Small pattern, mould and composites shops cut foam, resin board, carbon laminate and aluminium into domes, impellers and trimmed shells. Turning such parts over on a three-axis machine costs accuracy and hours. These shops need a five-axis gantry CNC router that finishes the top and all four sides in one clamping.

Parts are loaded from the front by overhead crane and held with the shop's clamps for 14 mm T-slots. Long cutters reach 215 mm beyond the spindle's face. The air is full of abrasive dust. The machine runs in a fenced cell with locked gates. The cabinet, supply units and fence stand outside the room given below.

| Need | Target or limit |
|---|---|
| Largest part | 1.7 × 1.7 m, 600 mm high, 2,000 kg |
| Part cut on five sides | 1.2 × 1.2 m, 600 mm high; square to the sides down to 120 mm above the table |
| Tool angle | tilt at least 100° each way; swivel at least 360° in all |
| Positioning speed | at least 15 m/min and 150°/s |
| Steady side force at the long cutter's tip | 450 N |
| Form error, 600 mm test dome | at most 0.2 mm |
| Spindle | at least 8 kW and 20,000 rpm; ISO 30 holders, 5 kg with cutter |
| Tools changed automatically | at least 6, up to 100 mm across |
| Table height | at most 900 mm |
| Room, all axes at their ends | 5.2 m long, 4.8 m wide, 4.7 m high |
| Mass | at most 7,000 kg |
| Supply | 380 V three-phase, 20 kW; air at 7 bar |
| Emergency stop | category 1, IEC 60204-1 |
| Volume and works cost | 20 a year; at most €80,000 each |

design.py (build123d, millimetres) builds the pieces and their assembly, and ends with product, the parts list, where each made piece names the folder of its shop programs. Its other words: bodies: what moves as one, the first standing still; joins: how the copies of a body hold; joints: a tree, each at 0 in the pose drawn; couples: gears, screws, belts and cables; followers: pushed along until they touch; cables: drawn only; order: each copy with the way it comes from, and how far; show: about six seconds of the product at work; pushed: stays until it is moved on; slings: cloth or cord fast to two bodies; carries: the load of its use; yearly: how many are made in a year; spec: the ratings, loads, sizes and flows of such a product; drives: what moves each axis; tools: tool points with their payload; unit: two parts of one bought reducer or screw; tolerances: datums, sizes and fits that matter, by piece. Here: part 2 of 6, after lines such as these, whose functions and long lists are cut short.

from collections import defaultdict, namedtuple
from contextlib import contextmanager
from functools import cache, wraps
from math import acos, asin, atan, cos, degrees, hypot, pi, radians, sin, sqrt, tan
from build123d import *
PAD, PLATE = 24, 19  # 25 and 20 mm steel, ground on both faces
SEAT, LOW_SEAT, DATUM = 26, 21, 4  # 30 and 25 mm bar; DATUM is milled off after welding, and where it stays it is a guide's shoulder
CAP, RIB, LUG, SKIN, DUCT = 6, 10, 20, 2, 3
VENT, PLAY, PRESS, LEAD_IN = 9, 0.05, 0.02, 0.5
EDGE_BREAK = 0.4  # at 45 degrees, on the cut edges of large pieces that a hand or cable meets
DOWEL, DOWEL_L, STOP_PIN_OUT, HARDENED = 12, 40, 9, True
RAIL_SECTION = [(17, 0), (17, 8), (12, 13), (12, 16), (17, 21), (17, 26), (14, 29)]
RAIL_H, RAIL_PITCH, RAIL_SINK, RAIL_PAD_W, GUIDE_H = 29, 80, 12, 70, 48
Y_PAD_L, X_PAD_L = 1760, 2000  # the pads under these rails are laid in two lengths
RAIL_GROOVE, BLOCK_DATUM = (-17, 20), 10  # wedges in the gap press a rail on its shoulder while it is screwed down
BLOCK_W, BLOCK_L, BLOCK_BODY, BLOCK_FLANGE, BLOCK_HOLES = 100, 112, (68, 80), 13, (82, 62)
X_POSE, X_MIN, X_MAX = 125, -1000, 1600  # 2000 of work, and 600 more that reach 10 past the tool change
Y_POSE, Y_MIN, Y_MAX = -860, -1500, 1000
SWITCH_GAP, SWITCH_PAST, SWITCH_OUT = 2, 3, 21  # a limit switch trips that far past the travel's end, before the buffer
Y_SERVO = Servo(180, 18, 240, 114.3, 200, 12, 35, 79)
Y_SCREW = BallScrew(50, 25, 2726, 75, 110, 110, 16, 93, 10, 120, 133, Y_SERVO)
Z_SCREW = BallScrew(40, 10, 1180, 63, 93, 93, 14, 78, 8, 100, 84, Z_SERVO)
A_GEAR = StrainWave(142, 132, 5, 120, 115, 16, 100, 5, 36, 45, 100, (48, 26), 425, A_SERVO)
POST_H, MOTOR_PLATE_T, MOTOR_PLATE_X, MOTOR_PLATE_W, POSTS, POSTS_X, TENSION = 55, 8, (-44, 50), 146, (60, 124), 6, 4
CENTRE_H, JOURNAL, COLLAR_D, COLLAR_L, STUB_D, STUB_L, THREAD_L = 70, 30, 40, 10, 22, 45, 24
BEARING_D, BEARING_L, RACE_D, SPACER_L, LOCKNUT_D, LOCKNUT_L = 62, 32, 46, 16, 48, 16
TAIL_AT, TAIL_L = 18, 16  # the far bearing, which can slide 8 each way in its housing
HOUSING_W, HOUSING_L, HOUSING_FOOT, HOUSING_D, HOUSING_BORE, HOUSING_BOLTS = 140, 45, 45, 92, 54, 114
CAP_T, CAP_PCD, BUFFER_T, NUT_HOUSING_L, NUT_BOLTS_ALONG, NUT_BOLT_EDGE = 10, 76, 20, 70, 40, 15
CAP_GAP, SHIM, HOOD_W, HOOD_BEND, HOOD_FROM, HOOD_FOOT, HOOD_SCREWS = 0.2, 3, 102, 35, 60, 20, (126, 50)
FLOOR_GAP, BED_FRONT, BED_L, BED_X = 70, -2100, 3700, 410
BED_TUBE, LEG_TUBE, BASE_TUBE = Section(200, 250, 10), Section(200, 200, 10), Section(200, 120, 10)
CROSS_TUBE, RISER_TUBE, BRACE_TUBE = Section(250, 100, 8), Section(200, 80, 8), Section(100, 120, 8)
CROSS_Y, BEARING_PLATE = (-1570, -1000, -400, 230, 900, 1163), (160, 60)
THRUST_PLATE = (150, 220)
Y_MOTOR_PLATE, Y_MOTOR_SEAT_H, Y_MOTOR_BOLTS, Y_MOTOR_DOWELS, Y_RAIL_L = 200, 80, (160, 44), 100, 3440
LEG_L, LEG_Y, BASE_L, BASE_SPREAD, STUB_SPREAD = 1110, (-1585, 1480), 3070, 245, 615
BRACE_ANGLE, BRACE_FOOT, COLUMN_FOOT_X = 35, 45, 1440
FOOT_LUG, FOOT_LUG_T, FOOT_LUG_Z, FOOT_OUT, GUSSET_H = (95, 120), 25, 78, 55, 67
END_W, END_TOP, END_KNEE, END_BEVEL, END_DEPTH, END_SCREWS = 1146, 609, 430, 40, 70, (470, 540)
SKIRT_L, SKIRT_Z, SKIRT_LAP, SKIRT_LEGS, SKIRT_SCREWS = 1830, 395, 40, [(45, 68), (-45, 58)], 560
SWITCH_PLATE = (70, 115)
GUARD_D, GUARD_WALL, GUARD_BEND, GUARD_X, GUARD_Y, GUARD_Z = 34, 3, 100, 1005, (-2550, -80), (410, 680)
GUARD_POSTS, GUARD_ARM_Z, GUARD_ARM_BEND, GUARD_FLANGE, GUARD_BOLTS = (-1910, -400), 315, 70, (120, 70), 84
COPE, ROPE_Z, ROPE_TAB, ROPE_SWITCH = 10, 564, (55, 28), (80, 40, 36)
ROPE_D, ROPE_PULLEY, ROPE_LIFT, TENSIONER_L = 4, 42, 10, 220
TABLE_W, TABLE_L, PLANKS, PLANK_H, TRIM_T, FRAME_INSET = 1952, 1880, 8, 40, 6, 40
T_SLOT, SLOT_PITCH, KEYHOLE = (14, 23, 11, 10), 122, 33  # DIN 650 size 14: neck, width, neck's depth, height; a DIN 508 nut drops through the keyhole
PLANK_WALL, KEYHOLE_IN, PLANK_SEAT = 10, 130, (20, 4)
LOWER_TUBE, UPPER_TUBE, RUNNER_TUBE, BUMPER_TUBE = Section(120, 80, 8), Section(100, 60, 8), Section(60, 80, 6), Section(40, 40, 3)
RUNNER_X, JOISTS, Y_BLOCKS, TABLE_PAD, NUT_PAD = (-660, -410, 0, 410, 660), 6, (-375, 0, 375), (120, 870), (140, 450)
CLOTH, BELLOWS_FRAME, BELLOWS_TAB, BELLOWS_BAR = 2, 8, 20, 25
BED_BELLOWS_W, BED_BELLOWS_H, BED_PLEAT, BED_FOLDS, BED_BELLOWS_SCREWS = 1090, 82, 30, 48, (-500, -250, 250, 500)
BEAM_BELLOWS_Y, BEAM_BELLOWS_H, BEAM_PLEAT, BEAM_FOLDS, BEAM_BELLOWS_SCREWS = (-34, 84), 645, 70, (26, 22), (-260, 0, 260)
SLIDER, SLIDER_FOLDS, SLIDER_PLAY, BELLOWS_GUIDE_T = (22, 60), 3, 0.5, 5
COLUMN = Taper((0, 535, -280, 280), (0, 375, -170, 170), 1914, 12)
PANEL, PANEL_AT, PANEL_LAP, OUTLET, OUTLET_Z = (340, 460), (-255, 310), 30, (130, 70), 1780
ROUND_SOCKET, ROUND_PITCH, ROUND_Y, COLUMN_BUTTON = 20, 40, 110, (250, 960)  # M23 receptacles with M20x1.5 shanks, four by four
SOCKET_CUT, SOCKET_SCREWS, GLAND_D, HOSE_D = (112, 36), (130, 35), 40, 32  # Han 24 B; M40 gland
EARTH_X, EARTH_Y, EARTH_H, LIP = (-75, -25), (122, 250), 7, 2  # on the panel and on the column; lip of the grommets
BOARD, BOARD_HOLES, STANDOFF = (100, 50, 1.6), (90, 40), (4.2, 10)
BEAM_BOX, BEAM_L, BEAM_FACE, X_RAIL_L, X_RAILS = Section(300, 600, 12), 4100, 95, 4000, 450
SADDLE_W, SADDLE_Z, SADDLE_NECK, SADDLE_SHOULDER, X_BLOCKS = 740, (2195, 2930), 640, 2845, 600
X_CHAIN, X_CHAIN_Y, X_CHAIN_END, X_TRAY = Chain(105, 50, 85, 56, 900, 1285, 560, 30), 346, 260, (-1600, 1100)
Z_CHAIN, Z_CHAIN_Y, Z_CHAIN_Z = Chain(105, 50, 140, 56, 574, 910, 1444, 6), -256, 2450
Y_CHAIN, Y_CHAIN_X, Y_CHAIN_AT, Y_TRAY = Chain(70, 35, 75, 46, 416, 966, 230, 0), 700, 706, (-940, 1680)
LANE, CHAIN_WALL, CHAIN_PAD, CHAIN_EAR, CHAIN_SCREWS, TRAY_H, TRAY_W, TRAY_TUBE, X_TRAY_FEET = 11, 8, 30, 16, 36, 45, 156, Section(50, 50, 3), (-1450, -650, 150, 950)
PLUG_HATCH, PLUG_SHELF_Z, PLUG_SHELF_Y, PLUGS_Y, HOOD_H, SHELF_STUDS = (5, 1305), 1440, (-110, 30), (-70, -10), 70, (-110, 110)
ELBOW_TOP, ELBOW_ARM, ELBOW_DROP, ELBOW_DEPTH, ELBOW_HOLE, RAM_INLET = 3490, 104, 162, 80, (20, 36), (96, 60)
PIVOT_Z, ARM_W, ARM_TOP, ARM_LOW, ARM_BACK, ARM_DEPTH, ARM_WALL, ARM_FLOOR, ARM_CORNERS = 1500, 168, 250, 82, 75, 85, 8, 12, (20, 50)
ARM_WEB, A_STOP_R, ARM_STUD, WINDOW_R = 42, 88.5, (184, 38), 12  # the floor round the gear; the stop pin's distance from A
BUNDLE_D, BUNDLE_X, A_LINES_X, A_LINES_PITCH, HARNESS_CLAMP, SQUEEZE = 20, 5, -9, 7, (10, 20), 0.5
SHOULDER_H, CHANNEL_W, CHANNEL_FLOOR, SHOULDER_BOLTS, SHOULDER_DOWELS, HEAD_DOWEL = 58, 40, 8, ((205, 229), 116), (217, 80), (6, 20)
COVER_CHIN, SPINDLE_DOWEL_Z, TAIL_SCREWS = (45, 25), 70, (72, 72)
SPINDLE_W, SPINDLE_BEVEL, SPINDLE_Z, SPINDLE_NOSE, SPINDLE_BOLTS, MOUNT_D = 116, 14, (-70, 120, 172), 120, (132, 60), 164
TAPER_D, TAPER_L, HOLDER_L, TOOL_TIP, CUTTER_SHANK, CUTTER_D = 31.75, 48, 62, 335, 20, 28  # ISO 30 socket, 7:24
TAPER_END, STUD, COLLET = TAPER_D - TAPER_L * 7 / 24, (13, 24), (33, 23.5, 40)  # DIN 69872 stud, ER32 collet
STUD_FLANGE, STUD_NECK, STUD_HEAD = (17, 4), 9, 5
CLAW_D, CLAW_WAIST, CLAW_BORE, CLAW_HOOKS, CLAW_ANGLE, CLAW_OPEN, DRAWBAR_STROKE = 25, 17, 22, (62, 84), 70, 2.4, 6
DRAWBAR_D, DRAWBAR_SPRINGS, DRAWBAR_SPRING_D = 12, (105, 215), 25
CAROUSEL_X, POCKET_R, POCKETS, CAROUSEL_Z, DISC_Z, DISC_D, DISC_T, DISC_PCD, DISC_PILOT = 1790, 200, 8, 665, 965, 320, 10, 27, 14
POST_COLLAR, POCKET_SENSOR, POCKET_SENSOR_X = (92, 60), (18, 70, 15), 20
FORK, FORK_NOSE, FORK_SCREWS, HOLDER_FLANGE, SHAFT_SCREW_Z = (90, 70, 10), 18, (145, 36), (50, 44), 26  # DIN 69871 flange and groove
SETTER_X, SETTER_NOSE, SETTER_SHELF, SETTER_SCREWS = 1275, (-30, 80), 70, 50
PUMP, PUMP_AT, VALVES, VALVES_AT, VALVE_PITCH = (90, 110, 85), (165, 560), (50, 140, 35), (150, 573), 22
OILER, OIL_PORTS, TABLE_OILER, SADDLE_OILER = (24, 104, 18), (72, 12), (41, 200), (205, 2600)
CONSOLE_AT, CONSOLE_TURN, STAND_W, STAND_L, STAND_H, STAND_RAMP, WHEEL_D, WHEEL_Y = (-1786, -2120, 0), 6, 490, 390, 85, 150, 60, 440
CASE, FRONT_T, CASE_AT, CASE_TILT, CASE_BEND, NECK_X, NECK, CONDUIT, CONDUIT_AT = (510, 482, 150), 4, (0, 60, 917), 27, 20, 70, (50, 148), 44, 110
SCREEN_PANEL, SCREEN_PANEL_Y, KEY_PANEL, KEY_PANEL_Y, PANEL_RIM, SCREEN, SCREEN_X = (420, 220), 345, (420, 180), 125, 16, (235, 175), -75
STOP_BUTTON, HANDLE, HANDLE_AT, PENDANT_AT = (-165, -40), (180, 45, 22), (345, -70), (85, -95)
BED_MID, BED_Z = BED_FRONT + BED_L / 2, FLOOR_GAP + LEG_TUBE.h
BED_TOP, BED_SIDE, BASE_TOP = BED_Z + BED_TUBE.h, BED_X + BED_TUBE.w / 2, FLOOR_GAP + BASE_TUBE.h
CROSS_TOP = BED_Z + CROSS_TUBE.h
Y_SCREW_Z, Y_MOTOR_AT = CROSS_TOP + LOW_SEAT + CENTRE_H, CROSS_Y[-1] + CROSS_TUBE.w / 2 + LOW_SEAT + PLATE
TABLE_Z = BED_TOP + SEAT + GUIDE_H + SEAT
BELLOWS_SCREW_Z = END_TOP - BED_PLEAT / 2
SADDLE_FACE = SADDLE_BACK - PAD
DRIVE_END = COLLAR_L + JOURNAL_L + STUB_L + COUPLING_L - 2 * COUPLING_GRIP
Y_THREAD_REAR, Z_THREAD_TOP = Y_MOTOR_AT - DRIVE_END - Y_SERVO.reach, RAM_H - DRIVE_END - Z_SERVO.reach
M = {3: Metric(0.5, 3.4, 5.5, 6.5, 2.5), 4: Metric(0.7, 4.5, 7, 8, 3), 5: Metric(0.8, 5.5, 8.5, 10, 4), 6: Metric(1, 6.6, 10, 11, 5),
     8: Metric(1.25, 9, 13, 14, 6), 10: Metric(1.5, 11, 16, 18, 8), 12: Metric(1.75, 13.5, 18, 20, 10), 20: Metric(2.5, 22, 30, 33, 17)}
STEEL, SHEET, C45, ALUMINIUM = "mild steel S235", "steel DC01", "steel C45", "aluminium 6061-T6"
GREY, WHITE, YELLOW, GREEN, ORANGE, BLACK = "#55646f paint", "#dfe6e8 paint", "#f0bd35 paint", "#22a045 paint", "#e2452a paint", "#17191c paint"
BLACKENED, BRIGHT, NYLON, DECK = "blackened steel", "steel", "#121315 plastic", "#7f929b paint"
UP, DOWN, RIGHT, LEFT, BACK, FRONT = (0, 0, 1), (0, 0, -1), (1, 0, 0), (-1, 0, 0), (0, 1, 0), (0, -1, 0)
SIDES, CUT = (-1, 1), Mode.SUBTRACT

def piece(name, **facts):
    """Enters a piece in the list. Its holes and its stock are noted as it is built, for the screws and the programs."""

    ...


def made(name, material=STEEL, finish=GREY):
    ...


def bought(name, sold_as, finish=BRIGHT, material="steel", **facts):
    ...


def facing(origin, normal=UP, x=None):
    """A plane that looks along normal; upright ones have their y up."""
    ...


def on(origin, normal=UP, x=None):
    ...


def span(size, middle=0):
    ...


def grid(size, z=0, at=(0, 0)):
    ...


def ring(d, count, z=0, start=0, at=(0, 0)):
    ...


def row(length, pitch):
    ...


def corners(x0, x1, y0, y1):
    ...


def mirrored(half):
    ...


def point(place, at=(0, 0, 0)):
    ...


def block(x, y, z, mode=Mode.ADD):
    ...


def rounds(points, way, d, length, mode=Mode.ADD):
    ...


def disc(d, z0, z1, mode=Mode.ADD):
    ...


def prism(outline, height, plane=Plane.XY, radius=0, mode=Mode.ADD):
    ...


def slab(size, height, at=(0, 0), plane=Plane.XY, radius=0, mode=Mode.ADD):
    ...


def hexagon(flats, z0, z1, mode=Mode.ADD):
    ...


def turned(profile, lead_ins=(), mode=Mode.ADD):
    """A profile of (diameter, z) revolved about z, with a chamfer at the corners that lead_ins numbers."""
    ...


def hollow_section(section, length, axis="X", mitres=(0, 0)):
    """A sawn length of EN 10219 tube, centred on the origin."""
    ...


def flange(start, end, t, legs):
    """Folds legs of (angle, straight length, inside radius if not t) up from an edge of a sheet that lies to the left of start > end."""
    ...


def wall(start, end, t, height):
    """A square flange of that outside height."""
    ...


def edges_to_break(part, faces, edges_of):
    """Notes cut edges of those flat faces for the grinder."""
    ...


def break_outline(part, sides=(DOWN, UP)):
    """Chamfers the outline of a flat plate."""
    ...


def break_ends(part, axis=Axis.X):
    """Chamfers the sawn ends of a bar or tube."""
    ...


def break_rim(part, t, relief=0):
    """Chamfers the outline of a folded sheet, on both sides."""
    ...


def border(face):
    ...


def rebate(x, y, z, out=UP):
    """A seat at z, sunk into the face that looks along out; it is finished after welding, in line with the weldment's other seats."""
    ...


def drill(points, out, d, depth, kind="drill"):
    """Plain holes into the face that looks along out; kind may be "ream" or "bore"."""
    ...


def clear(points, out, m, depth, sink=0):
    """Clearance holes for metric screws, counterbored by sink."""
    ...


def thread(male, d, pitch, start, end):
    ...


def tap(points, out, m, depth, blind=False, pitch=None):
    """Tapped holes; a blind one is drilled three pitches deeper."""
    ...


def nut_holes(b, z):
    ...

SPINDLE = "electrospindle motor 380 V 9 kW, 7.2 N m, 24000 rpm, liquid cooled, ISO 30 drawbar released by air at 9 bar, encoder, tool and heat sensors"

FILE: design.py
@bought("Spindle", SPINDLE, BLACK, "aluminium", grams=15000)
def make_spindle():
    (front, rear, end), half = SPINDLE_Z, SPINDLE_W / 2
    with BuildPart() as p:
        slab((SPINDLE_W, SPINDLE_W), end - front, plane=Plane.XY.offset(front))
        chamfer(p.edges().filter_by(Axis.Z), SPINDLE_BEVEL)
        chamfer(p.edges().group_by(Axis.Z)[-1], 8)
        with BuildSketch(Plane.XY.offset(rear)):  # seam of the release cylinder
            Rectangle(SPINDLE_W, SPINDLE_W)
            RectangleRounded(SPINDLE_W - 4, SPINDLE_W - 4, 2 * SPINDLE_BEVEL, mode=CUT)
        extrude(amount=3, mode=CUT)
        turned([(0, front), (100, front), (100, front - 12), (88, front - 14), (88, front - 30), (70, 5 - SPINDLE_NOSE), (0, 5 - SPINDLE_NOSE)])
        block(span(SPINDLE_BOLTS[0] + 14), (-half, 14 - half), span(SPINDLE_BOLTS[1] + 14))
        clear([(x, 14 - half, z) for x, z, _ in grid(SPINDLE_BOLTS)], BACK, 6, 14)
        rounds([(0, -half, 0)], FRONT, A_GEAR.hollow - PLAY, 3)  # pilot round the flying leads
        with BuildSketch(facing((0, -half, SPINDLE_DOWEL_Z), BACK)):  # the dowel's slot points at the pilot
            SlotCenterToCenter(2, HEAD_DOWEL[0] + PLAY, rotation=90)
        extrude(amount=HEAD_DOWEL[1] / 2 + 1, mode=CUT)
        hexagon(24, end, end + 10)  # breather of the release cylinder
        rounds(grid(TAIL_SCREWS, end), UP, M[6].head, 4)
        disc(50 + PLAY, -SPINDLE_NOSE, rear, CUT)
    return p.part


def claw_cone(d):
    """How far above its hook the cone of a claw has that diameter."""
    return (CLAW_D - d) / 2 * DRAWBAR_STROKE / CLAW_OPEN


@bought("Spindle shaft", SPINDLE)
def make_spindle_shaft():
    length, low, guide = SPINDLE_NOSE + SPINDLE_Z[1] - PLAY, DRAWBAR_SPRINGS[0], DRAWBAR_D + PLAY
    wide, land = CLAW_D + 2 * CLAW_OPEN + 2 * PLAY, CLAW_BORE + 2 * PLAY
    cones = [(d, hook + z) for hook in CLAW_HOOKS for d, z in ((land, -DRAWBAR_STROKE - 2), (wide, -DRAWBAR_STROKE - 2), (wide, -DRAWBAR_STROKE), (land, claw_cone(CLAW_BORE)))]
    with BuildPart() as p:
        disc(50, 0, length)
        turned([(0, 0), (TAPER_D, 0), (TAPER_END, TAPER_L), (TAPER_END, cones[0][1]), *cones[1:], (land, low - 10), (guide, low - 10), (guide, low),
                (DRAWBAR_SPRING_D + 1, low), (DRAWBAR_SPRING_D + 1, length), (0, length)], mode=CUT)
    return p.part


@bought("Drawbar", SPINDLE, BLACKENED)
def make_drawbar():
    high, hook, face = DRAWBAR_SPRINGS[1], CLAW_HOOKS[1], TAPER_L + STUD[1] + DRAWBAR_STROKE
    with BuildPart() as p:
        turned([(0, face), (STUD[0], face), (STUD[0], hook), (STUD_NECK, hook), (STUD_NECK, hook + 8), (DRAWBAR_D, hook + 8), (DRAWBAR_D, high),
                (DRAWBAR_SPRING_D, high), (DRAWBAR_SPRING_D, high + 15), (0, high + 15)])
    return p.part


@bought("Drawbar spring", SPINDLE, BLACKENED)
def make_drawbar_spring():
    """A stack of disc springs, 118 long when free, which pulls the holder in with 3500 N."""
    low, high = DRAWBAR_SPRINGS
    with BuildPart() as p:
        turned([(DRAWBAR_D + 0.2, low), *((DRAWBAR_SPRING_D - k % 2 * 6, z) for k, z in enumerate(range(low, high + 1, 5))), (DRAWBAR_D + 0.2, high)])
    return p.part


@bought("Drawbar clamp", SPINDLE, BLACKENED)
def make_drawbar_clamp():
    """One of four claws, hooked behind the heads of pull stud and drawbar. The shaft's cones keep it shut until the release piston pushes the drawbar down."""
    (low, high), head, top = CLAW_HOOKS, TAPER_L + STUD[1] - STUD_HEAD, CLAW_HOOKS[1] + DRAWBAR_STROKE
    with BuildPart() as p:
        turned([(STUD_NECK, low), (CLAW_D, low), (CLAW_WAIST, low + claw_cone(CLAW_WAIST)), (CLAW_WAIST, high), (CLAW_D, high), (CLAW_D - 2 * CLAW_OPEN, top),
                (STUD_NECK, top), (STUD_NECK, high), (STUD[0], high), (STUD[0], head), (STUD_NECK, head - LEAD_IN)])
        prism([(0, 0), *((CLAW_D, s * CLAW_D * tan(radians(CLAW_ANGLE / 2))) for s in SIDES)], 2 * high, mode=Mode.INTERSECT)
    return p.part


@bought("Tool holder", "tool holder ISO 30 ER32 with pull stud")
def make_tool_holder():
    (big, small, length), (rim, groove), end = COLLET, HOLDER_FLANGE, 6 - HOLDER_L
    collar, top = TAPER_L + STUD_FLANGE[1], TAPER_L + STUD[1]
    stud = [(STUD_FLANGE[0], TAPER_L), (STUD_FLANGE[0], collar), (STUD_NECK, collar), (STUD_NECK, top - STUD_HEAD - LEAD_IN), (STUD[0], top - STUD_HEAD),
            (STUD[0], top - 2), (STUD[0] - 2, top), (0, top)]
    with BuildPart() as p:
        turned([(0, length - HOLDER_L + 4), (small, length - HOLDER_L + 4), (small, length - HOLDER_L), (big, end), (40, end), (40, -19), (rim, -19), (rim, -14),
                (groove, -11), (rim, -8), (rim, -3), (TAPER_D, -3), (TAPER_D, 0), (TAPER_END, TAPER_L), *stud])
        thread(True, 40, 1.5, (0, 0, end + 20), (0, 0, end))
    return p.part


@bought("Collet", "spring clamp collet ER32, bore 20")
def make_collet():
    big, small, length = COLLET
    with BuildPart() as p:
        turned([(CUTTER_SHANK, 0), (26, 0), (26, 3), (big, 3), (big, 6), (small, length), (CUTTER_SHANK, length)])
        block(span(big), span(1), (0, length - 6), CUT)
        block(span(1), span(big), (6, length), CUT)
    return p.part


@bought("Collet nut", "collet nut ER32, M40x1.5")
def make_collet_nut():
    with BuildPart() as p:
        turned([(26, 0), (40, 0), (48, 4), (48, 22), (26, 22)])
        tap([(0, 0, 22)], UP, 40, 19, pitch=1.5)
    return p.part


@bought("Cutter", "long carbide ball cutter 28, shank 20")
def make_cutter():
    centre = SPINDLE_NOSE - TOOL_TIP + CUTTER_D / 2
    with BuildPart() as p:
        disc(CUTTER_SHANK, centre, -20)
        disc(CUTTER_D, centre - CUTTER_D / 2, centre + 30)
        fillet(p.edges().group_by(Axis.Z)[0], CUTTER_D / 2 - 1)
        for s in SIDES:  # flutes
            block((3 * s, CUTTER_D * s), (0, CUTTER_D * s), (centre - CUTTER_D, centre + 26), CUT)
    return p.part


@bought("Tool fork", "tool fork ISO 30", "white plastic", "acetal (POM)")
def make_tool_fork():
    """Its ridge runs in the holder's groove; the jaws spring 4 apart to let the flange by."""
    (length, width, t), (rim, groove) = FORK, (d + 0.4 for d in HOLDER_FLANGE)
    with BuildPart() as p:
        slab((length, width), t, (FORK_NOSE - length / 2, 0), radius=6)
        turned([(0, 0), (rim, 0), (rim, t / 2 - 3), (groove, t / 2), (rim, t / 2 + 3), (rim, t), (0, t)], mode=CUT)
        prism([(6, -21), (FORK_NOSE, -27), (FORK_NOSE, 27), (6, 21)], t, mode=CUT)
        prism(corners(-length / 2, 0, -8, 8), t, radius=6, mode=CUT)
        clear([(FORK_SCREWS[0] - POCKET_R, y, t) for y in span(FORK_SCREWS[1])], UP, 6, t)
    return p.part


# ---------------------------------------------------------------- bellows and energy chains


def pleats(band, plane, length, folds, depth):
    """Folded cloth between two end frames; band(a, b) is its section from a to b inside the crests."""
    step, sections = (length - 2 * BELLOWS_FRAME) / (2 * folds), []
    for k in range(2 * folds + 1):
        with BuildSketch(plane.offset(BELLOWS_FRAME + k * step)) as s:
            Polygon(*band(k % 2 * depth, k % 2 * depth + CLOTH), align=None)
        sections.append(s.sketch.face())
    loft(sections, ruled=True)
    for start in (0, length - BELLOWS_FRAME):
        prism(band(0, depth + CLOTH), BELLOWS_FRAME, plane.offset(start))


def beam_bellows(side, folds):
    """From the saddle's edge at x = 0 to the end plate. Every third stiffener is a slider that rides on both rails and hooks into their waists."""
    length, (front, rear) = (BEAM_L - SADDLE_W) / 2 - side * X_POSE, BEAM_BELLOWS_Y
    start, fold, seat = Plane.YZ.offset(min(0, side * length)), (length - 2 * BELLOWS_FRAME) / folds, BEAM_FACE - SEAT
    edge = lambda a: [(front + a, 0), (front + a, BEAM_BELLOWS_H - a), (rear, BEAM_BELLOWS_H - a)]
    band = lambda a, b: edge(b) + edge(a)[::-1]
    notch = [(seat - z, x) for x, z in mirrored([(x + SLIDER_PLAY, z + SLIDER_PLAY * (z == RAIL_H)) for x, z in RAIL_SECTION])]
    with BuildPart() as p:
        pleats(band, start, length, folds, BEAM_PLEAT)
        with BuildSketch(*[start.offset(BELLOWS_FRAME + k * fold) for k in range(2, folds, SLIDER_FOLDS)]):
            Polygon(*band(CLOTH / 2, BEAM_PLEAT + CLOTH), align=None)
            with Locations(*[(0, z) for z in span(X_RAILS, BEAM_BOX.h / 2)]):
                Polygon(*corners(front + BEAM_PLEAT, front + BEAM_PLEAT + SLIDER[0], *span(SLIDER[1])), align=None)
                Polygon(*notch, align=None, mode=CUT)
        extrude(amount=CLOTH / 2, both=True)
        block((0, -side * BELLOWS_TAB), (SADDLE_FACE - DUCT, SADDLE_FACE), (0, BEAM_BELLOWS_H))
        clear([(-side * BELLOWS_TAB / 2, SADDLE_FACE - DUCT, BEAM_BELLOWS_H / 2 + z) for z in BEAM_BELLOWS_SCREWS], FRONT, 5, DUCT)
        tap([(side * length, front + BEAM_PLEAT / 2, BEAM_BELLOWS_H / 2 + z) for z in BEAM_BELLOWS_SCREWS], (side, 0, 0), 5, BELLOWS_FRAME)
    return p.part


def bed_bellows(length):
    """From the bed's end plate at y = 0 to the table."""
    bar = TABLE_Z - SEAT + RIB - END_TOP
    edge = lambda a: mirrored([(BED_BELLOWS_W / 2 - a, -BED_BELLOWS_H), (BED_BELLOWS_W / 2 - a, -a)])
    with BuildPart() as p:
        pleats(lambda a, b: edge(a) + edge(b)[::-1], facing((0, 0, 0), BACK), length, BED_FOLDS, BED_PLEAT)
        tap([(x, 0, BELLOWS_SCREW_Z - END_TOP) for x in BED_BELLOWS_SCREWS], FRONT, 5, BELLOWS_FRAME)
        block(span(BED_BELLOWS_W), (length, length + BELLOWS_TAB), (bar, bar + DUCT))
        clear([(x, length + BELLOWS_TAB / 2, bar + DUCT) for x in BED_BELLOWS_SCREWS], UP, 5, DUCT)
    return p.part


@bought("Left beam bellows", "pleated way cover with end frames, 3300 open", NYLON, "fabric", grams=4500)
def make_left_beam_bellows():
    return beam_bellows(-1, BEAM_FOLDS[0])


@bought("Right beam bellows", "pleated way cover with end frames, 2700 open", NYLON, "fabric", grams=4000)
def make_right_beam_bellows():
    return beam_bellows(1, BEAM_FOLDS[1])


@bought("Front bed bellows", "pleated way cover with end frames, 2700 open", NYLON, "fabric", grams=5000)
def make_front_bed_bellows():
    return bed_bellows(Y_POSE - TABLE_PAD[1] / 2 - BELLOWS_BAR - BED_FRONT)


@bought("Rear bed bellows", "pleated way cover with end frames, 2700 open", NYLON, "fabric", grams=5200)
def make_rear_bed_bellows():
    return bed_bellows(BED_FRONT + BED_L - Y_POSE - TABLE_PAD[1] / 2 - BELLOWS_BAR)


def energy_chain(name, c, fixed_end, pad_side, grams_a_metre):
    """The fixed and the moving run of a chain that bends round the origin and opens toward +x."""
    sold_as, bend = f"energy chain {c.w} x {c.h}, R{c.radius}, with end brackets and cable combs", pi * c.radius
    total, bar = c.fixed + bend + c.moving, (c.h - CHAIN_WALL) / 2

    def along(s):
        """The place s from the fixed end; its y points out of the loop."""
        turn = min(max(s - c.fixed, 0), bend)
        return Rot(0, 0, 180 - degrees(turn / c.radius)) * Pos(s - c.fixed - turn, c.radius)

    def run(start, end, pad, side, holes, lift=0):
        pins = [s + total / 2 for s in row(total, c.pitch) if start + c.h / 4 < s + total / 2 < end - c.h / 4]
        inner, outer = (point(along(pad), (0, side * (c.h / 2 + more), 0)) for more in (-CHAIN_WALL, lift))
        out = (outer - inner).normalized()
        with BuildPart() as bracket:
            block(span(CHAIN_PAD, inner.X), (inner.Y, outer.Y), span(c.w + 2 * CHAIN_EAR * (holes is clear)))
            if holes is tap:
                tap([outer + (0, 0, z) for z in span(CHAIN_SCREWS)], out, 5, CHAIN_WALL + lift)
            else:
                clear([inner + (0, 0, z) for z in span(c.w + CHAIN_EAR)], -out, 5, CHAIN_WALL)
        with BuildPart() as p:
            with BuildSketch(Plane.XY.offset(-c.w / 2), Plane.XY.offset(c.w / 2 - CHAIN_WALL)):
                if start < c.fixed < end:
                    Circle(c.radius + c.h / 2)
                    Circle(c.radius - c.h / 2, mode=CUT)
                    Rectangle(total, total, align=(Align.MIN, Align.CENTER), mode=CUT)
                for a, b in ((start, min(end, c.fixed)), (max(start, c.fixed + bend), end)):
                    if a < b:
                        with Locations(along((a + b) / 2)):
                            Rectangle(b - a, c.h)
                with Locations(*map(along, pins)):
                    Circle(c.h / 7, mode=CUT)
                with Locations(*[along(s) * Pos(0, y) for s in pins for y in span(c.h) if abs(s - pad) > CHAIN_PAD]):
                    Rectangle(c.h / 5, c.h / 5, rotation=45, mode=CUT)
            extrude(amount=CHAIN_WALL)
            with BuildSketch(Plane.XY.offset(CHAIN_WALL - c.w / 2)):
                with Locations(*[along(s + c.pitch / 2) * Pos(0, y * (bar - 1)) for s in pins[:-1] for y in SIDES if abs(s + c.pitch / 2 - pad) > CHAIN_PAD]):
                    Rectangle(c.pitch / 2, CHAIN_WALL / 2)
            extrude(amount=c.w - 2 * CHAIN_WALL)
            add(bracket.part)
        return p.part

    @bought(f"{name} chain fixed run", sold_as, NYLON, "PA6-GF30", grams=round(grams_a_metre * c.split / 1000))
    def make_fixed():
        return run(0, c.split, CHAIN_PAD / 2, pad_side, fixed_end)

    @bought(f"{name} chain moving run", sold_as, NYLON, "PA6-GF30", grams=round(grams_a_metre * (total - c.split) / 1000))
    def make_moving():
        return run(c.split, total, total - CHAIN_PAD / 2, 1, tap, c.lift)

    return make_fixed, make_moving


make_x_chain_fixed_run, make_x_chain_moving_run = energy_chain("X", X_CHAIN, clear, 1, 1500)
make_y_chain_fixed_run, make_y_chain_moving_run = energy_chain("Y", Y_CHAIN, clear, 1, 900)
make_z_chain_fixed_run, make_z_chain_moving_run = energy_chain("Z", Z_CHAIN, tap, -1, 1500)


# ---------------------------------------------------------------- sensors, plugs and fittings


@bought("Limit switch", "inductive proximity switch M12x1, range 4, 24 V, normally closed, with lock nut", "chrome", "brass", grams=40)
def make_limit_switch():
    with BuildPart() as p:
        disc(12, -RIB - SWITCH_OUT, 20)
        hexagon(17, 0, 4)
        thread(True, 12, 1, (0, 0, 0), (0, 0, -RIB - SWITCH_OUT))
    return p.part


@bought("Long limit switch", "inductive proximity switch M12x1, range 4, long body, 24 V, normally closed, with lock nut", "chrome", "brass", grams=55)
def make_long_limit_switch():
    reach = PAD + Z_SCREW.seat_h - HOUSING_D / 2 - SWITCH_GAP
    with BuildPart() as p:
        disc(12, -reach, 20)
        hexagon(17, 0, 4)
        thread(True, 12, 1, (0, 0, 0), (0, 0, -reach))
    return p.part


@bought("Tool setter", "tool length sensor 24 V", "chrome", grams=350)
def make_tool_setter():
    with BuildPart() as p:
        turned([(0, 0), (64, 0), (64, 8), (36, 8), (36, 52), (22, 56), (22, 66), (0, 66)])
        clear(ring(SETTER_SCREWS, 2, 8), UP, 5, 8)
    return p.part


def unit_screws(size, z=0, at=(0, 0)):
    return [(at[0], y, z) for y in span(size[1] - 16, at[1])]


@bought("Oil pump", "way oil pump 24 V 7 W with timer, tank and level switch", "#efe3bd plastic", "PP", grams=900)
def make_oil_pump():
    with BuildPart() as p:
        slab(PUMP, 8, radius=6)
        slab((PUMP[0], PUMP[1] - 32), PUMP[2], radius=14)
        clear(unit_screws(PUMP, 8), UP, 5, 8)
    return p.part


@bought("Oil distributor", "way oil metering block with six ports", "brass", "brass", grams=300)
def make_oil_distributor():
    with BuildPart() as p:
        slab(OILER, OILER[2], radius=2)
        rounds([(0, y, OILER[2]) for y in row(*OIL_PORTS)], DOWN, 6, 6, CUT)
        clear(unit_screws(OILER, OILER[2]), UP, 5, OILER[2])
    return p.part


@bought("Valve island", "air filter, relieving regulator and solenoid valves 24 V 6 W, 10 bar, with pressure switch and sensor input", "aluminium", "aluminium", grams=600)
def make_valve_island():
    with BuildPart() as p:
        slab(VALVES, 8)
        for y in row(VALVES[1] - 32, VALVE_PITCH):
            slab((VALVES[0], VALVE_PITCH - 3), VALVES[2], (0, y), radius=3)
        clear(unit_screws(VALVES, 8), UP, 5, 8)
    return p.part


@bought("Rope switch", "rope pull emergency stop switch 24 V, two channels", "#d8dcdf plastic", "PA6-GF30", grams=180)
def make_rope_switch():
    with BuildPart() as p:
        slab(ROPE_SWITCH, ROPE_SWITCH[2], radius=5)
        clear(ring(ROPE_SWITCH[0] - 20, 2, ROPE_SWITCH[2]), UP, 5, ROPE_SWITCH[2], ROPE_SWITCH[2] - 10)
    return p.part


@bought("Rope pulley", "corner pulley for a trip rope, with ball bearing and M8 stud", "stainless steel", grams=120)
def make_rope_pulley():
    root, rim, (low, high) = ROPE_PULLEY - ROPE_D - 1, ROPE_PULLEY + 2 * ROPE_D, span(ROPE_D + 1, ROPE_LIFT)
    with BuildPart() as p:
        turned([(0, -CAP), (8, -CAP), (8, 0), (16, 0), (16, low - 4), (rim, low - 4), (rim, low - 2), (root, low), (root, high), (rim, high + 2), (rim, high + 4), (0, high + 4)])
        hexagon(13, high + 4, high + 9)
        thread(True, 8, M[8].pitch, (0, 0, 0), (0, 0, -CAP))
    return p.part


@bought("Rope tensioner", "turnbuckle for a trip rope, with anchor spring and eye, set to 100 N", "stainless steel", grams=180)
def make_rope_tensioner():
    with BuildPart() as p:
        slab((40, 20), CAP, (10, 0), radius=8)
        rounds([(20, 0, ROPE_LIFT)], RIGHT, 18, TENSIONER_L / 2 - 20)  # the spring's sleeve
        rounds([(20, 0, ROPE_LIFT)], RIGHT, 6, TENSIONER_L - 20)
        rounds([(TENSIONER_L / 2 + 20, 0, ROPE_LIFT)], RIGHT, 12, TENSIONER_L / 2 - 40)
        clear([(0, 0, CAP)], UP, 8, CAP)
    return p.part


@bought("Harness clamp", "slit rubber cable clamp 40 x 40 x 20, strain relief", "black rubber", "rubber")
def make_harness_clamp():
    """Squeezed into the arm's window, it grips the lines between their twist for C and their coil for A."""
    length = HARNESS_CLAMP[1]
    with BuildPart() as p:
        slab((CHANNEL_W + SQUEEZE, CHANNEL_W + SQUEEZE), length, radius=WINDOW_R)
        rounds([(0, -BUNDLE_X, 0)], UP, BUNDLE_D, length, CUT)
        with BuildSketch(), Locations((0, -A_LINES_X)):
            SlotCenterToCenter(2 * A_LINES_PITCH, A_LINES_PITCH)
        extrude(amount=length, mode=CUT)
    return p.part


@bought("Pocket sensor", "photoelectric sensor M18x1 with side optics, range 300, 24 V, with lock nut", "#c0281e plastic", "ABS", grams=40)
def make_pocket_sensor():
    """Sees whether the fork at the tool change is empty."""
    d, reach, tail = POCKET_SENSOR
    with BuildPart() as p:
        disc(d, -reach, tail)
        hexagon(24, 0, 5)
        thread(True, d, 1, (0, 0, 0), (0, 0, -reach))
    return p.part


def round_socket(pin, rings):
    with BuildPart() as p:
        disc(ROUND_SOCKET, -10, 0)
        hexagon(25, 0, 6)
        disc(23, 6, 28)
        disc(19, 10, 28, CUT)
        rounds([at for d, count in rings for at in ring(d, count, 10)], UP, pin, 12)
        thread(True, ROUND_SOCKET, 1.5, (0, 0, 0), (0, 0, -10))
    return p.part


def socket_body():
    slab((144, 48), 7, radius=5)
    slab((SOCKET_CUT[0] - 2, SOCKET_CUT[1] - 2), 38, plane=Plane.XY.offset(-10), radius=3)
    clear(grid(SOCKET_SCREWS, 7), UP, 4, 7)


def socket(pin, pitch, rows):
    with BuildPart() as p:
        socket_body()
        slab((SOCKET_CUT[0] - 8, SOCKET_CUT[1] - 8), 20, plane=Plane.XY.offset(10), mode=CUT)
        rounds([(x, y, 10) for x in row(90, pitch) for y in row(24, 24 / rows)], UP, pin, 12)
    return p.part


@bought("Power inlet", "keyed shielded power inlet plug M23, 630 V 30 A: three phases, earth and four contacts for the brake", "chrome", "brass", grams=60)
def make_power_inlet():
    return round_socket(2, [(13, 8)])


@bought("Encoder socket", "keyed shielded socket M23, 17 contacts, 50 V 5 A", "chrome", "brass", grams=50)
def make_encoder_socket():
    return round_socket(1, [(14, 11), (7, 6)])


@bought("Safety socket", "keyed socket M23, 12 contacts, 50 V 5 A", "chrome", "brass", grams=50)
def make_safety_socket():
    return round_socket(1, [(14, 9), (5, 3)])


@bought("Signal socket", "keyed shielded socket Han 24 B, 64 contacts, 50 V 5 A", "aluminium", "aluminium", grams=320)
def make_signal_socket():
    return socket(1.6, 5.6, 4)


@bought("Hose coupler", "keyed multiple coupler Han 24 B for air and coolant, 10 bar", "aluminium", "aluminium", grams=320)
def make_hose_coupler():
    return socket(8, 30, 2)


def mated_socket():
    with BuildPart() as p:
        socket_body()
        slab(SOCKET_CUT, HOOD_H - 28, plane=Plane.XY.offset(28), radius=8)
    return p.part


@bought("Head connector", "keyed plug and socket Han-Modular 24 B with crimp contacts: 3 of 690 V 40 A, 6 of 500 V 16 A, two shielded modules of 20", "aluminium", "aluminium", grams=620)
def make_head_connector():
    return mated_socket()


@bought("Head coupler", "keyed multiple coupler Han 24 B for air and coolant, both halves, self-sealing, 10 bar", "aluminium", "aluminium", grams=620)
def make_head_coupler():
    return mated_socket()


@bought("Rail plug", "ribbed end plug for tube 34 x 3", NYLON, "LDPE")
def make_rail_plug():
    with BuildPart() as p:
        disc(GUARD_D, 0, 4)
        disc(GUARD_D - 2 * GUARD_WALL + PLAY, -14, 0)
    return p.part


def entry_holes(z):
    return [(x, y, z) for x in row(104, 13) for y in span(16)]


@bought("Cable entry", "cable entry frame with sixteen grommets and strain relief", NYLON, "PA6", grams=90)
def make_cable_entry():
    with BuildPart() as p:
        socket_body()
        rounds(entry_holes(-10), UP, 12, 38, CUT)
    return p.part


@bought("Hose gland", "conduit gland M40x1.5", NYLON, "PA6")
def make_hose_gland():
    with BuildPart() as p:
        disc(GLAND_D, -14, 0)
        hexagon(50, 0, 12)
        disc(48, 12, 40)
        disc(HOSE_D + 1, -14, 40, CUT)
        thread(True, GLAND_D, 1.5, (0, 0, 0), (0, 0, -14))
    return p.part


@bought("Gland nut", "gland lock nut M40x1.5", NYLON, "PA6")
def make_gland_nut():
    with BuildPart() as p:
        hexagon(50, 0, 7)
        tap([(0, 0, 7)], UP, GLAND_D, 7, pitch=1.5)
    return p.part


def grommet(size, radius, t):
    with BuildPart() as p:
        for more, z, height, mode in ((0, -t, t, Mode.ADD), (LIP, 0, LIP, Mode.ADD), (LIP, -t - LIP, LIP, Mode.ADD), (-LIP, -t - LIP, t + 2 * LIP, CUT)):
            slab([side + 2 * more for side in size], height, plane=Plane.XY.offset(z), radius=radius + more, mode=mode)
    return p.part


@bought("Outlet grommet", "rubber edge grommet 130 x 70", "black rubber", "rubber")
def make_outlet_grommet():
    return grommet(OUTLET, 20, COLUMN.wall)


@bought("Duct grommet", "rubber edge grommet 20 x 36", "black rubber", "rubber")
def make_duct_grommet():
    return grommet(ELBOW_HOLE, 8, DUCT)


@bought("Case grommet", "rubber grommet 44", "black rubber", "rubber")
def make_case_grommet():
    with BuildPart() as p:
        turned(corners(CONDUIT - 2 * LIP, CONDUIT + 2 * LIP, -SKIN - LIP, LIP))
        turned(corners(CONDUIT, CONDUIT + 2 * LIP, -SKIN, 0), mode=CUT)
    return p.part


@bought("Earth stud", "earth terminal screw M6 with ring lug and serrated washer", "brass", "brass")
def make_earth_stud():
    with BuildPart() as p:
        disc(6, -CAP, 0)
        disc(14, 0, 3)
        hexagon(10, 3, EARTH_H)
        thread(True, 6, M[6].pitch, (0, 0, 0), (0, 0, -CAP))
    return p.part


@piece("Board standoff", bought="STANDOFF M3x10")
def make_board_standoff():
    with BuildPart() as p:
        turned(corners(3, STANDOFF[0], 0, STANDOFF[1]))
    return p.part


def motor_post(name, height):
    @bought(name, f"hexagon spacer M6 x {height}, male and female", "zinc steel")
    def make_post():
        with BuildPart() as p:
            hexagon(13, 0, height)
            disc(6, -10, 0)
            thread(True, 6, M[6].pitch, (0, 0, 0), (0, 0, -10))
            tap([(0, 0, height)], UP, 6, 14)
        return p.part

    return make_post


make_motor_post, make_short_motor_post = motor_post("Motor post", POST_H), motor_post("Short motor post", POST_H + ARM_FLOOR - ARM_WEB)


# ---------------------------------------------------------------- bought parts of the console


def panel_screws(size, z, y=0):
    return grid((size[0] - PANEL_RIM, size[1] - PANEL_RIM), z, (0, y))


def panel_body(size):
    slab(size, 7, radius=6)
    slab((size[0] - 2 * PANEL_RIM - 2, size[1] - 2 * PANEL_RIM - 2), -60, radius=4)
    clear(panel_screws(size, 7), UP, 4, 7)


def keys(at, across, down, pitch, z):
    with Locations((*at, z + 1.5)):
        with GridLocations(pitch, pitch, across, down):
            Box(pitch - 5, pitch - 5, 3)


@bought("Control panel", "CNC control panel 24 V 30 W with 10.4 inch screen and keypad", "#6b7884 plastic", "ABS", grams=2600)
def make_control_panel():
    with BuildPart() as p:
        panel_body(SCREEN_PANEL)
        slab(SCREEN, 3, (SCREEN_X, 12), Plane.XY.offset(4), mode=CUT)
        keys((SCREEN_X, -92), 10, 1, 22, 7)
        keys((125, 0), 6, 8, 23, 7)
    return p.part


@bought("Screen", "self-adhesive window for a 10.4 inch screen", "#131c26 plastic", "PC")
def make_screen():
    with BuildPart() as p:
        slab(SCREEN, 2)
    return p.part


@bought("Operating panel", "machine operating panel 24 V 5 W with override knobs", "#35414c plastic", "ABS", grams=1500)
def make_operating_panel():
    with BuildPart() as p:
        panel_body(KEY_PANEL)
        for at, across, down in (((-70, 45), 5, 2), ((-70, -35), 5, 3), ((50, 45), 4, 2), ((35, -35), 3, 3)):
            keys(at, across, down, 22, 7)
        rounds([(-165, 45, 7), (125, 45, 7), (175, 45, 7)], UP, 32, 18)
        rounds([(110, -45, 7), (165, -45, 7)], UP, 28, 8)
        rounds([(*STOP_BUTTON, 7)], DOWN, 22, 67, CUT)
        thread(False, 22, 1, (*STOP_BUTTON, 7), (*STOP_BUTTON, -13))
    return p.part


@bought("Stop button", "emergency stop button 22 mm, 24 V, two channels", "#d0202a plastic", "PA6", grams=60)
def make_stop_button():
    with BuildPart() as p:
        turned([(0, -20), (22, -20), (22, 0), (30, 0), (30, 14), (42, 16), (42, 24), (30, 30), (0, 30)])
        thread(True, 22, 1, (0, 0, 0), (0, 0, -20))
    return p.part


@bought("Pendant", "handwheel pendant 5 V with magnet back", "#20242c plastic", "ABS", grams=450)
def make_pendant():
    with BuildPart() as p:
        slab((76, 170), 40, radius=18)
        rounds([(0, -42, 40)], UP, 62, 20)
        rounds([(x, 40, 40) for x in span(36)], UP, 20, 14)
        tap([(0, 85, 22)], BACK, 22, 22, pitch=1)
        rounds([(0, -85, 22)], BACK, 6, 150, CUT)  # cable way to the stop button
    return p.part


@bought("Console handle", "bow handle 180, tapped M6", NYLON, "PA6-GF30")
def make_console_handle():
    length, height, d = HANDLE
    with BuildPart() as p:
        with BuildLine():
            FilletPolyline((-length / 2, 0, 0), (-length / 2, 0, height), (length / 2, 0, height), (length / 2, 0, 0), radius=d)
        with BuildSketch(facing((-length / 2, 0, 0))):
            Circle(d / 2)
        sweep()
        tap(ring(length, 2), DOWN, 6, 16)
    return p.part

@bought("Console wheel", "wheel 60 x 22 with ball bearing and M8 axle stud", NYLON, "PA6", grams=110)
def make_console_wheel():
    with BuildPart() as p:
        disc(WHEEL_D, 3, 25)
        fillet(p.edges().filter_by(GeomType.CIRCLE), 4)
        disc(16, 0, 3)
        disc(8, -RIB, 0)
        thread(True, 8, M[8].pitch, (0, 0, 0), (0, 0, -RIB))
    return p.part


# ---------------------------------------------------------------- plain shapes that several pieces share


def tube(section, length, axis="X", mitres=(0, 0)):
    with BuildPart() as p:
        hollow_section(section, length, axis, mitres)
    return p.part


def vented_tube(section, length, axis="X", mitres=(0, 0), out=DOWN):
    with BuildPart() as p:
        hollow_section(section, length, axis, mitres)
        drill([Vector(out) * (section.h if out == DOWN else section.w) / 2], out, VENT, section.wall)
    return p.part


def end_cap(section):
    with BuildPart() as p:
        slab(section, CAP, radius=2 * section.wall)
        drill([(0, section.h / 4, CAP)], UP, VENT, CAP)
        break_outline(p.part)
    return p.part


def gusset(length, height):
    with BuildPart() as p:
        prism([(0, 0), (length, 0), (length, RIB), (RIB, height), (0, height)], RIB)
    return p.part


def rail_pad(length):
    with BuildPart() as p:
        slab((RAIL_PAD_W, length), SEAT + DATUM)
        rebate(RAIL_GROOVE, span(length), SEAT)
        tap([(0, y, SEAT) for y in row(length, RAIL_PITCH)], UP, 8, 15, blind=True)
    return p.part


def taper_wall(box, side):
    """Outline and place of a tapered box's front (0), right (1), rear (2) or left (3) wall; the side walls stand between the others."""
    foot, top, t = box.foot, box.top, box.wall
    for _ in range(side):
        foot, top = ((r[2], r[3], -r[1], -r[0]) for r in (foot, top))
    left, right, lean = ((top[k] - foot[k]) / box.height for k in range(3))
    slant = hypot(1, lean)
    low, high = max(0, t * lean), box.height * slant + min(0, t * lean)
    inset = lambda slope: side % 2 * t * (hypot(1, slope) + abs(slope * lean))
    x0, x1 = (lambda v: foot[0] + left * v / slant + inset(left)), (lambda v: foot[1] + right * v / slant - inset(right))
    return [(x0(low), low), (x1(low), low), (x1(high), high), (x0(high), high)], Rot(0, 0, 90 * side) * on((0, foot[2], 0), (0, -1, lean)) * Pos(0, 0, -t)


def plain_wall(box, side):
    with BuildPart() as p:
        prism(taper_wall(box, side)[0], box.wall)
    return p.part


def chain_tray(c, ends, anchor):
    (y0, y1), (x0, x1) = span(TRAY_W - 4 * DUCT), ends
    with BuildPart() as p:
        prism(corners(x0, x1, y0, y1), DUCT)
        wall((x0, y0), (x1, y0), DUCT, TRAY_H)
        wall((x1, y1), (x0, y1), DUCT, TRAY_H)
        clear([(anchor, y, DUCT) for y in span(c.w + CHAIN_EAR)], UP, 5, DUCT)
        break_rim(p.part, DUCT)
    return p.part


def motor_seat(s, t, at=(0, 0)):
    drill([(*at, t)], UP, s.pilot, t, "bore")
    tap(ring(s.pcd, 4, t, 45, at), UP, s.screw, t)


def reducer_seat(g, t, out):
    z = t if out == UP else 0
    drill([(0, 0, t)], UP, g.pilot, t, "bore")
    clear(ring(g.pcd, 4, z, 45), out, g.screw, t, g.screw + 1)


def nut_bolts(b):
    return b.seat_w - 2 * NUT_BOLT_EDGE, NUT_BOLTS_ALONG


# ---------------------------------------------------------------- bed and cross base


def skirt_middles():
    return span(SKIRT_L + SKIN, BED_MID)


@made("Right bed tube")
def make_right_bed_tube():
    return bed_tube(1)


@made("Left bed tube")
def make_left_bed_tube():
    return bed_tube(-1)


def bed_tube(side):
    x, z0 = side * BED_TUBE.w / 2, BED_Z + BED_TUBE.h / 2
    with BuildPart() as p:
        hollow_section(BED_TUBE, BED_L, "Y")
        tap([(x, y - BED_MID, GUARD_ARM_Z - z0) for post in GUARD_POSTS for y in span(GUARD_BOLTS, post)], (side, 0, 0), 10, BED_TUBE.wall)
        tap([(x, mid + y - BED_MID, SKIRT_Z - z0) for mid in skirt_middles() for y in row(4 * SKIRT_SCREWS, SKIRT_SCREWS)], (side, 0, 0), 5, BED_TUBE.wall)
    return p.part


@made("Cross tube")
def make_cross_tube():
    with BuildPart() as p:
        add(vented_tube(CROSS_TUBE, 2 * BED_X - BED_TUBE.w))
        break_ends(p.part)
    return p.part


@made("Leg tube")
def make_leg_tube():
    return tube(LEG_TUBE, LEG_L)


@made("Leg cap")
def make_leg_cap():
    return end_cap(LEG_TUBE)


@made("Base tube")
def make_base_tube():
    return tube(BASE_TUBE, BASE_L)


@made("Stub tube")
def make_stub_tube():
    return tube(BASE_TUBE, LEG_L)


@made("Base cap")
def make_base_cap():
    return end_cap(BASE_TUBE)


@made("Riser tube")
def make_riser_tube():
    return tube(RISER_TUBE, 2 * BED_SIDE)


def brace_length():
    return (STUB_SPREAD - BASE_SPREAD - BASE_TUBE.w / 2) / sin(radians(BRACE_ANGLE))


@made("Base brace")
def make_base_brace():
    with BuildPart() as p:
        add(vented_tube(BRACE_TUBE, brace_length(), mitres=(BRACE_ANGLE, BRACE_ANGLE - 90), out=BACK))
        chamfer(p.faces().sort_by(Axis.Y)[-1].inner_wires().edges(), EDGE_BREAK)
        mitre = p.faces().sort_by(Axis.X)[-1]  # its top and bottom edges stand clear of the base tube's round corners
        for edge in edges_to_break(p.part, [mitre], lambda face: border(face).filter_by(Plane.XY)):
            prism([at[:2] for at in ring(2 * EDGE_BREAK, 4)], edge.length, facing(edge @ 0, edge % 0), mode=CUT)
    return p.part


@made("Foot lug")
def make_foot_lug():
    with BuildPart() as p:
        slab(FOOT_LUG, FOOT_LUG_T, (FOOT_LUG[0] / 2, 0))
        tap([(FOOT_OUT, 0, FOOT_LUG_T)], UP, 24, FOOT_LUG_T, pitch=3)
    return p.part


@made("Foot gusset")
def make_foot_gusset():
    return gusset(FOOT_LUG[0] - RIB, GUSSET_H)


def end_outline():
    return mirrored([(BED_SIDE, BED_Z), (END_W / 2, END_KNEE), (END_W / 2, END_TOP)])


@made("Bed end plate")
def make_bed_end_plate():
    with BuildPart() as p:
        prism(end_outline(), RIB)
        slab((BED_X, Y_MOTOR_PLATE), RIB, (0, Y_SCREW_Z), radius=30, mode=CUT)  # the Y servo goes in here
        clear([(x, BELLOWS_SCREW_Z, RIB) for x in BED_BELLOWS_SCREWS], UP, 5, RIB)
        for s in SIDES:
            tap([(s * END_W / 2, z, RIB / 2) for z in END_SCREWS], (s, 0, 0), 5, 10, blind=True)
        break_outline(p.part)
    return p.part


@made("Bed end cover", SHEET)
def make_bed_end_cover():
    x, depth, bevel = END_W / 2 - SKIN, END_DEPTH + 2 * RIB, END_TOP + 1 - END_BEVEL
    face = mirrored([(BED_SIDE, BED_Z - SKIN), (x, END_KNEE - RIB), (x, bevel)])
    with BuildPart() as p:
        prism(face, SKIN)
        for a, b in zip(map(Vector, face), map(Vector, face[1:] + face[:1])):
            gap = (b - a).normalized() * SKIN
            if a.Y == b.Y == bevel:
                flange(a + gap, b - gap, SKIN, [(45, END_BEVEL * sqrt(2) - SKIN), (45, depth - END_BEVEL - RIB)])
            else:
                wall(a + gap, b - gap, SKIN, depth)
        for s in SIDES:
            clear([(s * (x + 2 * SKIN), z, END_DEPTH + RIB / 2) for z in END_SCREWS], (s, 0, 0), 5, SKIN)
        break_rim(p.part, SKIN)
    return p.part


@made("Bed skirt", SHEET)
def make_bed_skirt():
    with BuildPart() as p:
        slab((SKIRT_L, SKIRT_LAP), SKIN)
        flange((SKIRT_L / 2, SKIRT_LAP / 2), (-SKIRT_L / 2, SKIRT_LAP / 2), SKIN, SKIRT_LEGS)
        clear([(x, 0, SKIN) for x in row(4 * SKIRT_SCREWS, SKIRT_SCREWS)], UP, 5, SKIN)
        break_rim(p.part, SKIN)
    return p.part


@made("Y rail pad")
def make_y_rail_pad():
    return rail_pad(Y_PAD_L)


@made("Bearing plate")
def make_bearing_plate():
    with BuildPart() as p:
        slab(BEARING_PLATE, LOW_SEAT)
        tap(ring(HOUSING_BOLTS, 2, LOW_SEAT), UP, 12, LOW_SEAT)
        drill([(0, 0, LOW_SEAT)], UP, DOWEL, LOW_SEAT, "ream")
    return p.part


Y_THRUST_AT = Y_THREAD_REAR + HOUSING_L / 2 - CROSS_Y[-1]


@made("Thrust plate")
def make_thrust_plate():
    """Carries the Y screw's fixed bearing. It spans its cross tube, so that the thrust goes into both webs."""
    with BuildPart() as p:
        slab(THRUST_PLATE, LOW_SEAT)
        tap(ring(HOUSING_BOLTS, 2, LOW_SEAT, at=(0, Y_THRUST_AT)), UP, 12, LOW_SEAT)
        drill([(0, Y_THRUST_AT, LOW_SEAT)], UP, DOWEL, LOW_SEAT, "ream")
        tap(grid(HOOD_SCREWS, LOW_SEAT, (0, Y_THREAD_REAR + hood_middle(Y_SCREW) - CROSS_Y[-1])), UP, 5, 10, blind=True)
    return p.part


Y_MOTOR_FOOT = (0, BED_Z + CROSS_TUBE.h / 2 - Y_SCREW_Z)


@made("Y motor seat")
def make_y_motor_seat():
    with BuildPart() as p:
        slab((Y_MOTOR_PLATE, Y_MOTOR_SEAT_H), LOW_SEAT)
        tap(grid(Y_MOTOR_BOLTS), DOWN, 10, LOW_SEAT)
        drill(ring(Y_MOTOR_DOWELS, 2), DOWN, DOWEL, LOW_SEAT, "ream")
    return p.part


@made("Y motor plate")
def make_y_motor_plate():
    """Clocked in to the screw with a dial gauge, then dowelled."""
    with BuildPart() as p:
        prism(corners(*span(Y_MOTOR_PLATE), Y_MOTOR_FOOT[1] - Y_MOTOR_SEAT_H / 2, Y_MOTOR_PLATE / 2), PLATE, radius=RIB)
        motor_seat(Y_SERVO, PLATE)
        clear(grid(Y_MOTOR_BOLTS, 0, Y_MOTOR_FOOT), DOWN, 10, PLATE)
        drill(ring(Y_MOTOR_DOWELS, 2, PLATE, at=Y_MOTOR_FOOT), UP, DOWEL, PLATE, "ream")
    return p.part


@made("Y switch plate")
def make_y_switch_plate():
    with BuildPart() as p:
        slab(SWITCH_PLATE, RIB, (0, SWITCH_PLATE[1] / 2))
        tap([(0, Y_SCREW_Z - CROSS_TOP, RIB)], UP, 12, RIB, pitch=1)
    return p.part


@made("Y chain tray", SHEET, "#b9c1c7 paint")
def make_y_chain_tray():
    return chain_tray(Y_CHAIN, Y_TRAY, Y_CHAIN_AT - Y_CHAIN.fixed + CHAIN_PAD / 2)


@made("Tray foot")
def make_tray_foot():
    return tube(TRAY_TUBE, TRAY_W)


# ---------------------------------------------------------------- housings of both ball screws


@made("Bearing housing", C45, BLACKENED)
def make_bearing_housing():
    with BuildPart() as p:
        with BuildSketch() as s:
            Circle(HOUSING_D / 2)
            Polygon(*mirrored([(HOUSING_W / 2, -CENTRE_H), (HOUSING_W / 2, HOUSING_FOOT - CENTRE_H), (HOUSING_D / 2, HOUSING_FOOT - CENTRE_H), (HOUSING_D / 2, 0)]), align=None)
            fillet([v for v in s.vertices() if abs(v.X) < HOUSING_W / 2 - 1 and v.Y < -1], 11)
        extrude(amount=HOUSING_L)
        drill([(0, 0, HOUSING_L)], UP, BEARING_D, HOUSING_L - COLLAR_L, "bore")
        drill([(0, 0, COLLAR_L)], UP, HOUSING_BORE, COLLAR_L, "bore")
        tap(ring(CAP_PCD, 4, HOUSING_L, 45), UP, 6, 12, blind=True)
        clear([(x, HOUSING_FOOT + 11 - CENTRE_H, HOUSING_L / 2) for x in span(HOUSING_BOLTS)], BACK, 12, HOUSING_FOOT + 11, 13)
        drill([(0, -CENTRE_H, HOUSING_L / 2)], FRONT, DOWEL, DOWEL_L / 2 + 1, "ream")
    return p.part


@made("Bearing cap", C45, BLACKENED)
def make_bearing_cap():
    """At the motor's end its spigot clamps the outer rings before its flange meets the housing; at the far end it is only a cover."""
    spigot = COLLAR_L + BEARING_L - HOUSING_L - CAP_GAP
    with BuildPart() as p:
        turned([(HOUSING_BORE, spigot), (BEARING_D - 2 * PLAY, spigot), (BEARING_D - 2 * PLAY, 0), (HOUSING_D - 2, 0), (HOUSING_D - 2, CAP_T),
                (COLLAR_D + 1, CAP_T), (COLLAR_D + 1, 0), (HOUSING_BORE, 0)], [1, 4, 5])
        clear(ring(CAP_PCD, 4, CAP_T, 45), UP, 6, CAP_T)
    return p.part


def spacer(length):
    with BuildPart() as p:
        turned(corners(JOURNAL + 2 * PLAY, COLLAR_D, 0, length), [0, 1, 2, 3])
    return p.part


@made("Bearing spacer", C45, BLACKENED)
def make_bearing_spacer():
    return spacer(SPACER_L)


@made("Tail spacer", C45, BLACKENED)
def make_tail_spacer():
    return spacer(COLLAR_L + BEARING_L + SPACER_L - TAIL_AT - TAIL_L)


def nut_housing(b):
    with BuildPart() as p:
        with BuildSketch() as s:
            Polygon(*corners(*span(b.seat_w), -b.seat_w / 2, b.seat_h - SHIM), align=None)
            fillet(s.vertices().group_by(Axis.Y)[0], b.seat_w / 3)
        extrude(amount=NUT_HOUSING_L)
        drill([(0, 0, 0)], DOWN, b.nut_d, NUT_HOUSING_L, "bore")
        tap(nut_holes(b, 0), DOWN, b.screw, 20, blind=True)
        tap([(x, b.seat_h - SHIM, NUT_HOUSING_L / 2 + z) for x, z, _ in grid(nut_bolts(b))], BACK, 12, 22, blind=True)
    return p.part


@made("Y nut housing", C45, BLACKENED)
def make_y_nut_housing():
    return nut_housing(Y_SCREW)


@made("Z nut housing", C45, BLACKENED)
def make_z_nut_housing():
    return nut_housing(Z_SCREW)


def nut_shim(b):
    """Ground to suit at assembly, until the slide runs freely."""
    with BuildPart() as p:
        slab((b.seat_w, NUT_HOUSING_L), SHIM, radius=SHIM)
        clear(grid(nut_bolts(b), SHIM), UP, 12, SHIM)
    return p.part


@made("Y nut shim", finish=BLACKENED)
def make_y_nut_shim():
    return nut_shim(Y_SCREW)


@made("Z nut shim", finish=BLACKENED)
def make_z_nut_shim():
    return nut_shim(Z_SCREW)


def hood_middle(b):
    return (HOOD_FROM + DRIVE_END + b.servo.reach - PLATE - DUCT) / 2


def coupling_hood(b, axis_height):
    """Drawn upside down."""
    x, (y0, y1), height = HOOD_W / 2 - HOOD_BEND - SKIN, span(2 * (hood_middle(b) - HOOD_FROM)), axis_height + HOOD_W / 2
    with BuildPart() as p:
        prism(corners(-x, x, y0, y1), SKIN)
        for start, end in (((x, y0), (x, y1)), ((-x, y1), (-x, y0))):
            flange(start, end, SKIN, [(90, height - HOOD_BEND - 3 * SKIN, HOOD_BEND), (-90, HOOD_FOOT)])
        clear(grid(HOOD_SCREWS, height - SKIN), DOWN, 5, SKIN)
    return p.part


@made("Y coupling hood", SHEET)
def make_y_coupling_hood():
    return coupling_hood(Y_SCREW, CENTRE_H)


@made("Z coupling hood", SHEET)
def make_z_coupling_hood():
    return coupling_hood(Z_SCREW, CENTRE_H - DATUM)


# ---------------------------------------------------------------- table

PLANK_W, PLANK_L = TABLE_W / PLANKS, TABLE_L - 2 * TRIM_T
LOWER_FRAME = (TABLE_W - 2 * FRAME_INSET - LOWER_TUBE.w, TABLE_L - FRAME_INSET - LOWER_TUBE.w)


@made("Lower frame end")
def make_lower_frame_end():
    return vented_tube(LOWER_TUBE, LOWER_FRAME[0], mitres=(45, -45))


@made("Lower frame side")
def make_lower_frame_side():
    return tube(LOWER_TUBE, LOWER_FRAME[1], mitres=(45, -45))


@made("Table runner")
def make_table_runner():
    return vented_tube(RUNNER_TUBE, LOWER_FRAME[1] - LOWER_TUBE.w, "Y", out=RIGHT)


@made("Table joist")
def make_table_joist():
    with BuildPart() as p:
        hollow_section(UPPER_TUBE, TABLE_W - 4 * TRIM_T)
        tap([(x + SLOT_PITCH / 2, 0, UPPER_TUBE.h / 2) for x in row(TABLE_W, PLANK_W)], UP, 8, UPPER_TUBE.wall)
    return p.part


@made("Plank seat")
def make_plank_seat():
    """Milled after welding, parallel to the block pads."""
    width, height = PLANK_SEAT
    with BuildPart() as p:
        slab((TABLE_W - 4 * TRIM_T, width), height)
        clear([(x + SLOT_PITCH / 2, 0, height) for x in row(TABLE_W, PLANK_W)], UP, 8, height)
    return p.part


@made("Table side bar")
def make_table_side_bar():
    with BuildPart() as p:
        slab((PLANK_L, UPPER_TUBE.h), RIB)
    return p.part


@made("Table bumper")
def make_table_bumper():
    with BuildPart() as p:
        hollow_section(BUMPER_TUBE, TABLE_W)
        break_ends(p.part)
    return p.part


def block_pad(play):
    with BuildPart() as p:
        slab(TABLE_PAD, SEAT + DATUM, plane=Plane.XY.offset(-DATUM))
        rebate((-BLOCK_W / 2 - play, TABLE_PAD[0] / 2), span(TABLE_PAD[1]), 0, DOWN)
        clear([at for y in Y_BLOCKS for at in grid(BLOCK_HOLES, SEAT, (0, y))], UP, 10, SEAT, 13)
        tap(unit_screws(OILER, 0, TABLE_OILER), DOWN, 5, 10, blind=True)
    return p.part


@made("Master block pad")
def make_master_block_pad():
    return block_pad(0)


@made("Block pad")
def make_block_pad():
    return block_pad(1)
